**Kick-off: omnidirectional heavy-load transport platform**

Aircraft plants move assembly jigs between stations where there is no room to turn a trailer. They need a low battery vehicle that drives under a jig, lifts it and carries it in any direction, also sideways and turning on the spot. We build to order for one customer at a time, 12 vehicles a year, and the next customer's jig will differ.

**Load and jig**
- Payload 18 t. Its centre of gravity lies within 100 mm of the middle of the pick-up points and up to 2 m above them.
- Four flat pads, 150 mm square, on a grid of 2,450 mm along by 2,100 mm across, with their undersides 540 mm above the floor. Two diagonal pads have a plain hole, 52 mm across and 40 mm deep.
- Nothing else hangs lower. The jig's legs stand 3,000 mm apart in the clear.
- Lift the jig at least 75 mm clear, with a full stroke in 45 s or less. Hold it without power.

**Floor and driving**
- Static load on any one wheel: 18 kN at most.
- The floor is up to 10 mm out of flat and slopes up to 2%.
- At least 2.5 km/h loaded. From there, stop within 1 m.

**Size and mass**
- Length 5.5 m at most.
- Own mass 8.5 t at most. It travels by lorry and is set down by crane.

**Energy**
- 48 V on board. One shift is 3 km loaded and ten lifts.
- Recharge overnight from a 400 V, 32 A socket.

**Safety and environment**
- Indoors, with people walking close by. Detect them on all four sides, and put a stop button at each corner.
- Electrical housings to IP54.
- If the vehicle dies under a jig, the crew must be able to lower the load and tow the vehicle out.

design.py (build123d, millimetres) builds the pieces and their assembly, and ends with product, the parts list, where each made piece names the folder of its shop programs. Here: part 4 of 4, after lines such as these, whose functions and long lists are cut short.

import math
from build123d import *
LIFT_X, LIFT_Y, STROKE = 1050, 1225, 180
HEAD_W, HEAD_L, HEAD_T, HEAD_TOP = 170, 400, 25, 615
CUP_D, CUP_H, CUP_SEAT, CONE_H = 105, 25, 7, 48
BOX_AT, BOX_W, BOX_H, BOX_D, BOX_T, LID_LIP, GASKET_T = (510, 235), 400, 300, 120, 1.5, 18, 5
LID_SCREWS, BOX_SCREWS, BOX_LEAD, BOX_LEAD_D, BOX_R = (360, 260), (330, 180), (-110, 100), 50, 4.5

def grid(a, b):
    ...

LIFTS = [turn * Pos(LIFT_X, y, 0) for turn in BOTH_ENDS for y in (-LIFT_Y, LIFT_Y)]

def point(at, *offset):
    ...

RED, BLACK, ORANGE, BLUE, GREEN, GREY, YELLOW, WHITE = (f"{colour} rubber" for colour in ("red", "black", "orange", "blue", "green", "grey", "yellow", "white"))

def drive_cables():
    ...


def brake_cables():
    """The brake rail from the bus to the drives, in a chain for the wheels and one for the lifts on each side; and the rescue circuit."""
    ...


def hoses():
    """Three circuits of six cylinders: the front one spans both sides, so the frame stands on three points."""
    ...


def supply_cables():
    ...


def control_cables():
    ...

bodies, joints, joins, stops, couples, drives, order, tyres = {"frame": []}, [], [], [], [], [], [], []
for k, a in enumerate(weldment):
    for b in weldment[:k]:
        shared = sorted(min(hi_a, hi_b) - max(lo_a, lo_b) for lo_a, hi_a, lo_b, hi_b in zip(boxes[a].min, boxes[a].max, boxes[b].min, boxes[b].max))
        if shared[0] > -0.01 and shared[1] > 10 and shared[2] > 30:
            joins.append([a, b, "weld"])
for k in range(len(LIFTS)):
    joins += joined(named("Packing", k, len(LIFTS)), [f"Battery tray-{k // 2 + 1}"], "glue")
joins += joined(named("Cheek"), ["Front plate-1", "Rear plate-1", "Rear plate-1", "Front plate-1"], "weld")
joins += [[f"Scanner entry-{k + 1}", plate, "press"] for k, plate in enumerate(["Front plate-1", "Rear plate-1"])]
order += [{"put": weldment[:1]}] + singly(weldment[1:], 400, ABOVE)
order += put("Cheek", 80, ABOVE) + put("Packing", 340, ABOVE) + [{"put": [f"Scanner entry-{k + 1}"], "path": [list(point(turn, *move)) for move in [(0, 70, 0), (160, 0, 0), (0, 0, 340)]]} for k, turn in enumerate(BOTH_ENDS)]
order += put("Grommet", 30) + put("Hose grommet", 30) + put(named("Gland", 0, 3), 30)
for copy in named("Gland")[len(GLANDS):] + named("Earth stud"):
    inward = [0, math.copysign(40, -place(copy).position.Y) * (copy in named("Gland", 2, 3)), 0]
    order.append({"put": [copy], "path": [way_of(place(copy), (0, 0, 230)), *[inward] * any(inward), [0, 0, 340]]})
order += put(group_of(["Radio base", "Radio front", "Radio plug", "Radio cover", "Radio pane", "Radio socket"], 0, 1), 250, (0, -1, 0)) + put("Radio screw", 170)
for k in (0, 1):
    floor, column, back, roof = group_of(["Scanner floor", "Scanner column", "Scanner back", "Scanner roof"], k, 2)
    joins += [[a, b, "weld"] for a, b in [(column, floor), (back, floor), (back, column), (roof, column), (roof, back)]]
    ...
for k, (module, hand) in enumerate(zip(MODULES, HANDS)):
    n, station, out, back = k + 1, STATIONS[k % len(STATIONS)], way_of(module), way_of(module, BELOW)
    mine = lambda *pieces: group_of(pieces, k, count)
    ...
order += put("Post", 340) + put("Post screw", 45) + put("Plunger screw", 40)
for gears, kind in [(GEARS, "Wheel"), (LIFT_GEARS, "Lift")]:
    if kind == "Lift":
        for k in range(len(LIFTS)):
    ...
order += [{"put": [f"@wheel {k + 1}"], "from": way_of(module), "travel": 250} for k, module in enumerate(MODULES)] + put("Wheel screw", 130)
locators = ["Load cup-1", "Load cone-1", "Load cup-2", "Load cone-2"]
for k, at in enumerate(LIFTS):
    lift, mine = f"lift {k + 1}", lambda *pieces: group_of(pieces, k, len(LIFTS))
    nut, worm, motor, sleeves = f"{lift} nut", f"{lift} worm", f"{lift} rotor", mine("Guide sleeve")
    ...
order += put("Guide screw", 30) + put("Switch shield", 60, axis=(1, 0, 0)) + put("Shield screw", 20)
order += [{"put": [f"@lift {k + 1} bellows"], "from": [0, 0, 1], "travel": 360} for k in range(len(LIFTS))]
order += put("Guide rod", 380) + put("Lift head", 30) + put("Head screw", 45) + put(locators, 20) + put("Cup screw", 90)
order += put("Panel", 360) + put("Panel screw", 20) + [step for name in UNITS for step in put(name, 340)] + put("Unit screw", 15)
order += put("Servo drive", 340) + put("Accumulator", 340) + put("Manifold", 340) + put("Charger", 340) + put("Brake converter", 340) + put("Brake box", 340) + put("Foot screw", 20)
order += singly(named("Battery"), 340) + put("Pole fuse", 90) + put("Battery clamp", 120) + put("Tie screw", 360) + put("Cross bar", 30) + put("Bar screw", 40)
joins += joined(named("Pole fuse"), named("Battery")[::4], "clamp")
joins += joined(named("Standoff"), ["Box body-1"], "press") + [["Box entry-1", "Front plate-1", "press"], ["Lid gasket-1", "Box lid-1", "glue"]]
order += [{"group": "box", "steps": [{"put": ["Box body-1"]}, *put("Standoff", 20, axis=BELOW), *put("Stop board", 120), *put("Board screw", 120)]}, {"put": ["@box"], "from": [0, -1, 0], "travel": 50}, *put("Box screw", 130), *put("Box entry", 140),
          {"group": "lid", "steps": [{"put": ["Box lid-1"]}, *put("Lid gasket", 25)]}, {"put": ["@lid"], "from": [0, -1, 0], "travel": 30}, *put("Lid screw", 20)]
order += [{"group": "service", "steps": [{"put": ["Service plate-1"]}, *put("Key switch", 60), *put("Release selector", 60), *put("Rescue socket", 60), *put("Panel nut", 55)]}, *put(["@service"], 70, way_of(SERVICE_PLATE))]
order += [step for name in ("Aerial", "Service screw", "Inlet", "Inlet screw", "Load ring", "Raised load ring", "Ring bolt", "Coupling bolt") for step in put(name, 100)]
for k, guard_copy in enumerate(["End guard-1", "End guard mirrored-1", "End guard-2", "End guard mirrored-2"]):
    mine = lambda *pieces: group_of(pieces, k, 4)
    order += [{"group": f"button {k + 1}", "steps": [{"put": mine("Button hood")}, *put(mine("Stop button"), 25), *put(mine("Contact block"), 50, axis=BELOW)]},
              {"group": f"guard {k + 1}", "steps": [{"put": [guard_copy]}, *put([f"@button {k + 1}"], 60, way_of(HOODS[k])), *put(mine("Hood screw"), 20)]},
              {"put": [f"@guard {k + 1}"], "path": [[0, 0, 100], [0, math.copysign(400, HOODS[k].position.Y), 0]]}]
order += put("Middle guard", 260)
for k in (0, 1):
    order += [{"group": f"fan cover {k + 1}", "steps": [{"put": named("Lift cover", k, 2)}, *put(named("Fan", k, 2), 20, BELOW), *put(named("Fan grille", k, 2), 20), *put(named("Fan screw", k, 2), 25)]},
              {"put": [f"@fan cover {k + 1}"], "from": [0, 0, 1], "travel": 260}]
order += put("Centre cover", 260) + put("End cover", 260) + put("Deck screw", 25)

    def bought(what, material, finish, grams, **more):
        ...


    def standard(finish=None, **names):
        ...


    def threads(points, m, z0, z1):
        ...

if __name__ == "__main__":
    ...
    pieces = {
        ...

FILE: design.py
        **bought("cable entry grommet 50 for six cables", "rubber EPDM", BLACK, {"Box entry": 55}), **bought("cable entry grommet 30 for two cables", "rubber EPDM", BLACK, {"Scanner entry": 18}),
        **bought("sheet steel terminal box 400 x 300 x 120, IP66", "steel", "#aebbbd paint", {"Box body": 3250}, threads=threads(grid(*LID_SCREWS), 6, BOX_D - BOX_T, BOX_D - BOX_T - 14)),
        **bought("screw-on lid 400 x 300 of the terminal box", "steel", "#aebbbd paint", {"Box lid": 1660}), **bought("foam lid gasket of the terminal box", "foam", "black foam", {"Lid gasket": 12}),
        **standard("blackened steel", Ring_bolt="ISO4017 M30x80", Coupling_bolt="ISO4017 M16x20"), **standard("stainless steel", Fan_screw="ISO7380 M5x20"),
        **standard(Bar_screw="ISO10642 M8x35", Deck_screw="ISO10642 M6x16", Hood_screw="ISO4762 M5x12", Post_screw="ISO10642 M12x40",
                   Plunger_screw="ISO10642 M10x35", Wheel_gear_screw="ISO4762 M12x35", Rim_dowel="ISO2338 8x24", Rim_screw="ISO4762 M8x20", Wheel_screw="ISO4762 M16x45",
                   Jack_screw="ISO10642 M12x60", Lift_gear_screw="ISO4762 M12x35", Guide_screw="ISO4762 M12x30", Head_screw="ISO4762 M12x30",
                   Cup_screw="ISO4762 M12x45", Shield_screw="ISO4762 M6x12", Box_screw="ISO4762 M6x12", Lid_screw="ISO7380 M6x12", Standoff="STANDOFF M3x12", Board_screw="ISO4762 M3x6",
                   Guard_screw="ISO4762 M10x30", Scanner_screw="ISO10642 M8x20", Radio_screw="ISO4762 M6x20",
                   Gland="GLAND M16", Inlet_screw="ISO4762 M6x20", Foot_screw="ISO4762 M6x12", Panel_screw="ISO4762 M6x20", Unit_screw="ISO4762 M6x12",
                   Tie_screw="ISO4762 M10x250", Cylinder_screw="ISO4762 M8x25", Flange_screw="ISO10642 M8x30", Service_screw="ISO7380 M6x12"),
    }

    # Supply rails
    #   48 V, 360 Ah, 350 A up the slope and 864 A peak: two strings of four blocks in 95 mm2, each fused 400 A on its pole; then in 185 mm2 a fuse of 800 A,
    #     the isolator (set by the key switch) and two contactors in series. The first contactor and the precharge relay fill the bus through the resistor;
    #     the motion controller then closes the second by the board's third relay.
    #     Four feeders of 50 mm2, each fused 250 A, serve five or four wheels (240 A peak at most) and one lift; lifts and wheels never run together.
    #   24 V, 8.2 A: the converter, fused behind the isolator, supplies the stop board (fuse 10 A), and that the controllers, scanners, radio and the drives' logic.
    #     An output of the motion controller sounds the horn (0.2 A) for 2 s before wheels or lifts start, and at the radio's horn key.
    #   24 V for the brakes, 17.6 A: the brake converter (21 A), fused 16 A on the bus behind both contactors, supplies the brake box, and that four white chains
    #     of 1.5 mm2, each core fused 10 A: on each side nine wheel brakes of 18 W (6.8 A), and two lift brakes of 20 W with a fan (2 A). Each drive switches its own.
    #   400 V, 32 A: the inlet feeds the charger, which feeds the strings through a fuse of 80 A; its earth pin is wired to a stud on the frame.
    # Each servo drive: motor and brake by the orange cable (wheel 35 A, 48 A peak; lift 36 A, 62 A peak), encoder by the grey one.
    #   The lift drives also read their cam switch, and two of them run a fan. Fieldbus and logic supply share the blue chain.
    # Four stop buttons, four scanners and the radio's stop outputs go to the safety controller. It has the drives ramp down at 0.6 m/s2, and after 1.5 s
    #   drops both its channels (stop category 1). Channel A opens the first contactor, channel B the second and the precharge relay, each by its own
    #   relay and cable; both switch torque off by the yellow chain, which passes no other controller, and the brakes close.
    #   The board's relays and the mirror contacts of both contactors and the precharge relay are read back before a restart.
    # Rescue, with the isolator open: 24 V from outside, at the rear socket, goes by one of the brake box's two relays to a release core in the white chains.
    #   The selector at I opens only the lift brakes (3.3 A), to wind the self-locking jacks down by their hand shafts; the wheels stay braked.
    #   Held at II against its spring, it opens only the wheel brakes (13.5 A), for towing. The relays' coils lie in series with the third contact of
    #   all four stop buttons, linked on bare terminals of the safety controller, so that any button closes the brakes of a dead vehicle too.
    # Oil: three circuits of six cylinders, each with its accumulator, filled until the empty vehicle (14 bar) floats as drawn; 18 t (64 bar) sinks it by 8.
    lifts = [f"lift {k + 1}" for k in range(len(LIFTS))]
    product = {
        "name": "Omnidirectional heavy-load transport platform", "yearly": 12, "pieces": pieces,
        "bodies": bodies, "joints": joints, "joins": joins, "stops": stops, "couples": couples, "drives": drives,
        "slings": [[f"Bellows-{k + 1}", "frame", lift] for k, lift in enumerate(lifts)],
        "rolls": {"along": [0, -1, 0], "wheels": tyres},
        "tools": [{"on": copy, "at": list(point(at, 0, 0, HEAD_TOP + CUP_H)), "payload_kg": 4500} for copy, at in zip(locators, LIFTS)],
        "carries": [{"on": locators, "newtons": 176600}],
        "cables": drive_cables() + brake_cables() + hoses() + supply_cables() + control_cables(),
        "order": order,
        "show": [{"move": dict.fromkeys(lifts, -STROKE), "seconds": 1.5}, {"move": {"roll": 1000}, "seconds": 1.5}, {"move": dict.fromkeys(lifts, 0), "seconds": 1.5}, {"move": {"roll": 0}, "seconds": 1.5}],
        # IP54 holds for the box and for the housing of each unit; the bays are open through the deck's slots and the wheel arches
        "spec": {"grams": 7500000, "size": [None, None, HEAD_TOP + CONE_H], "volts": 48, "ip": 54},
    }
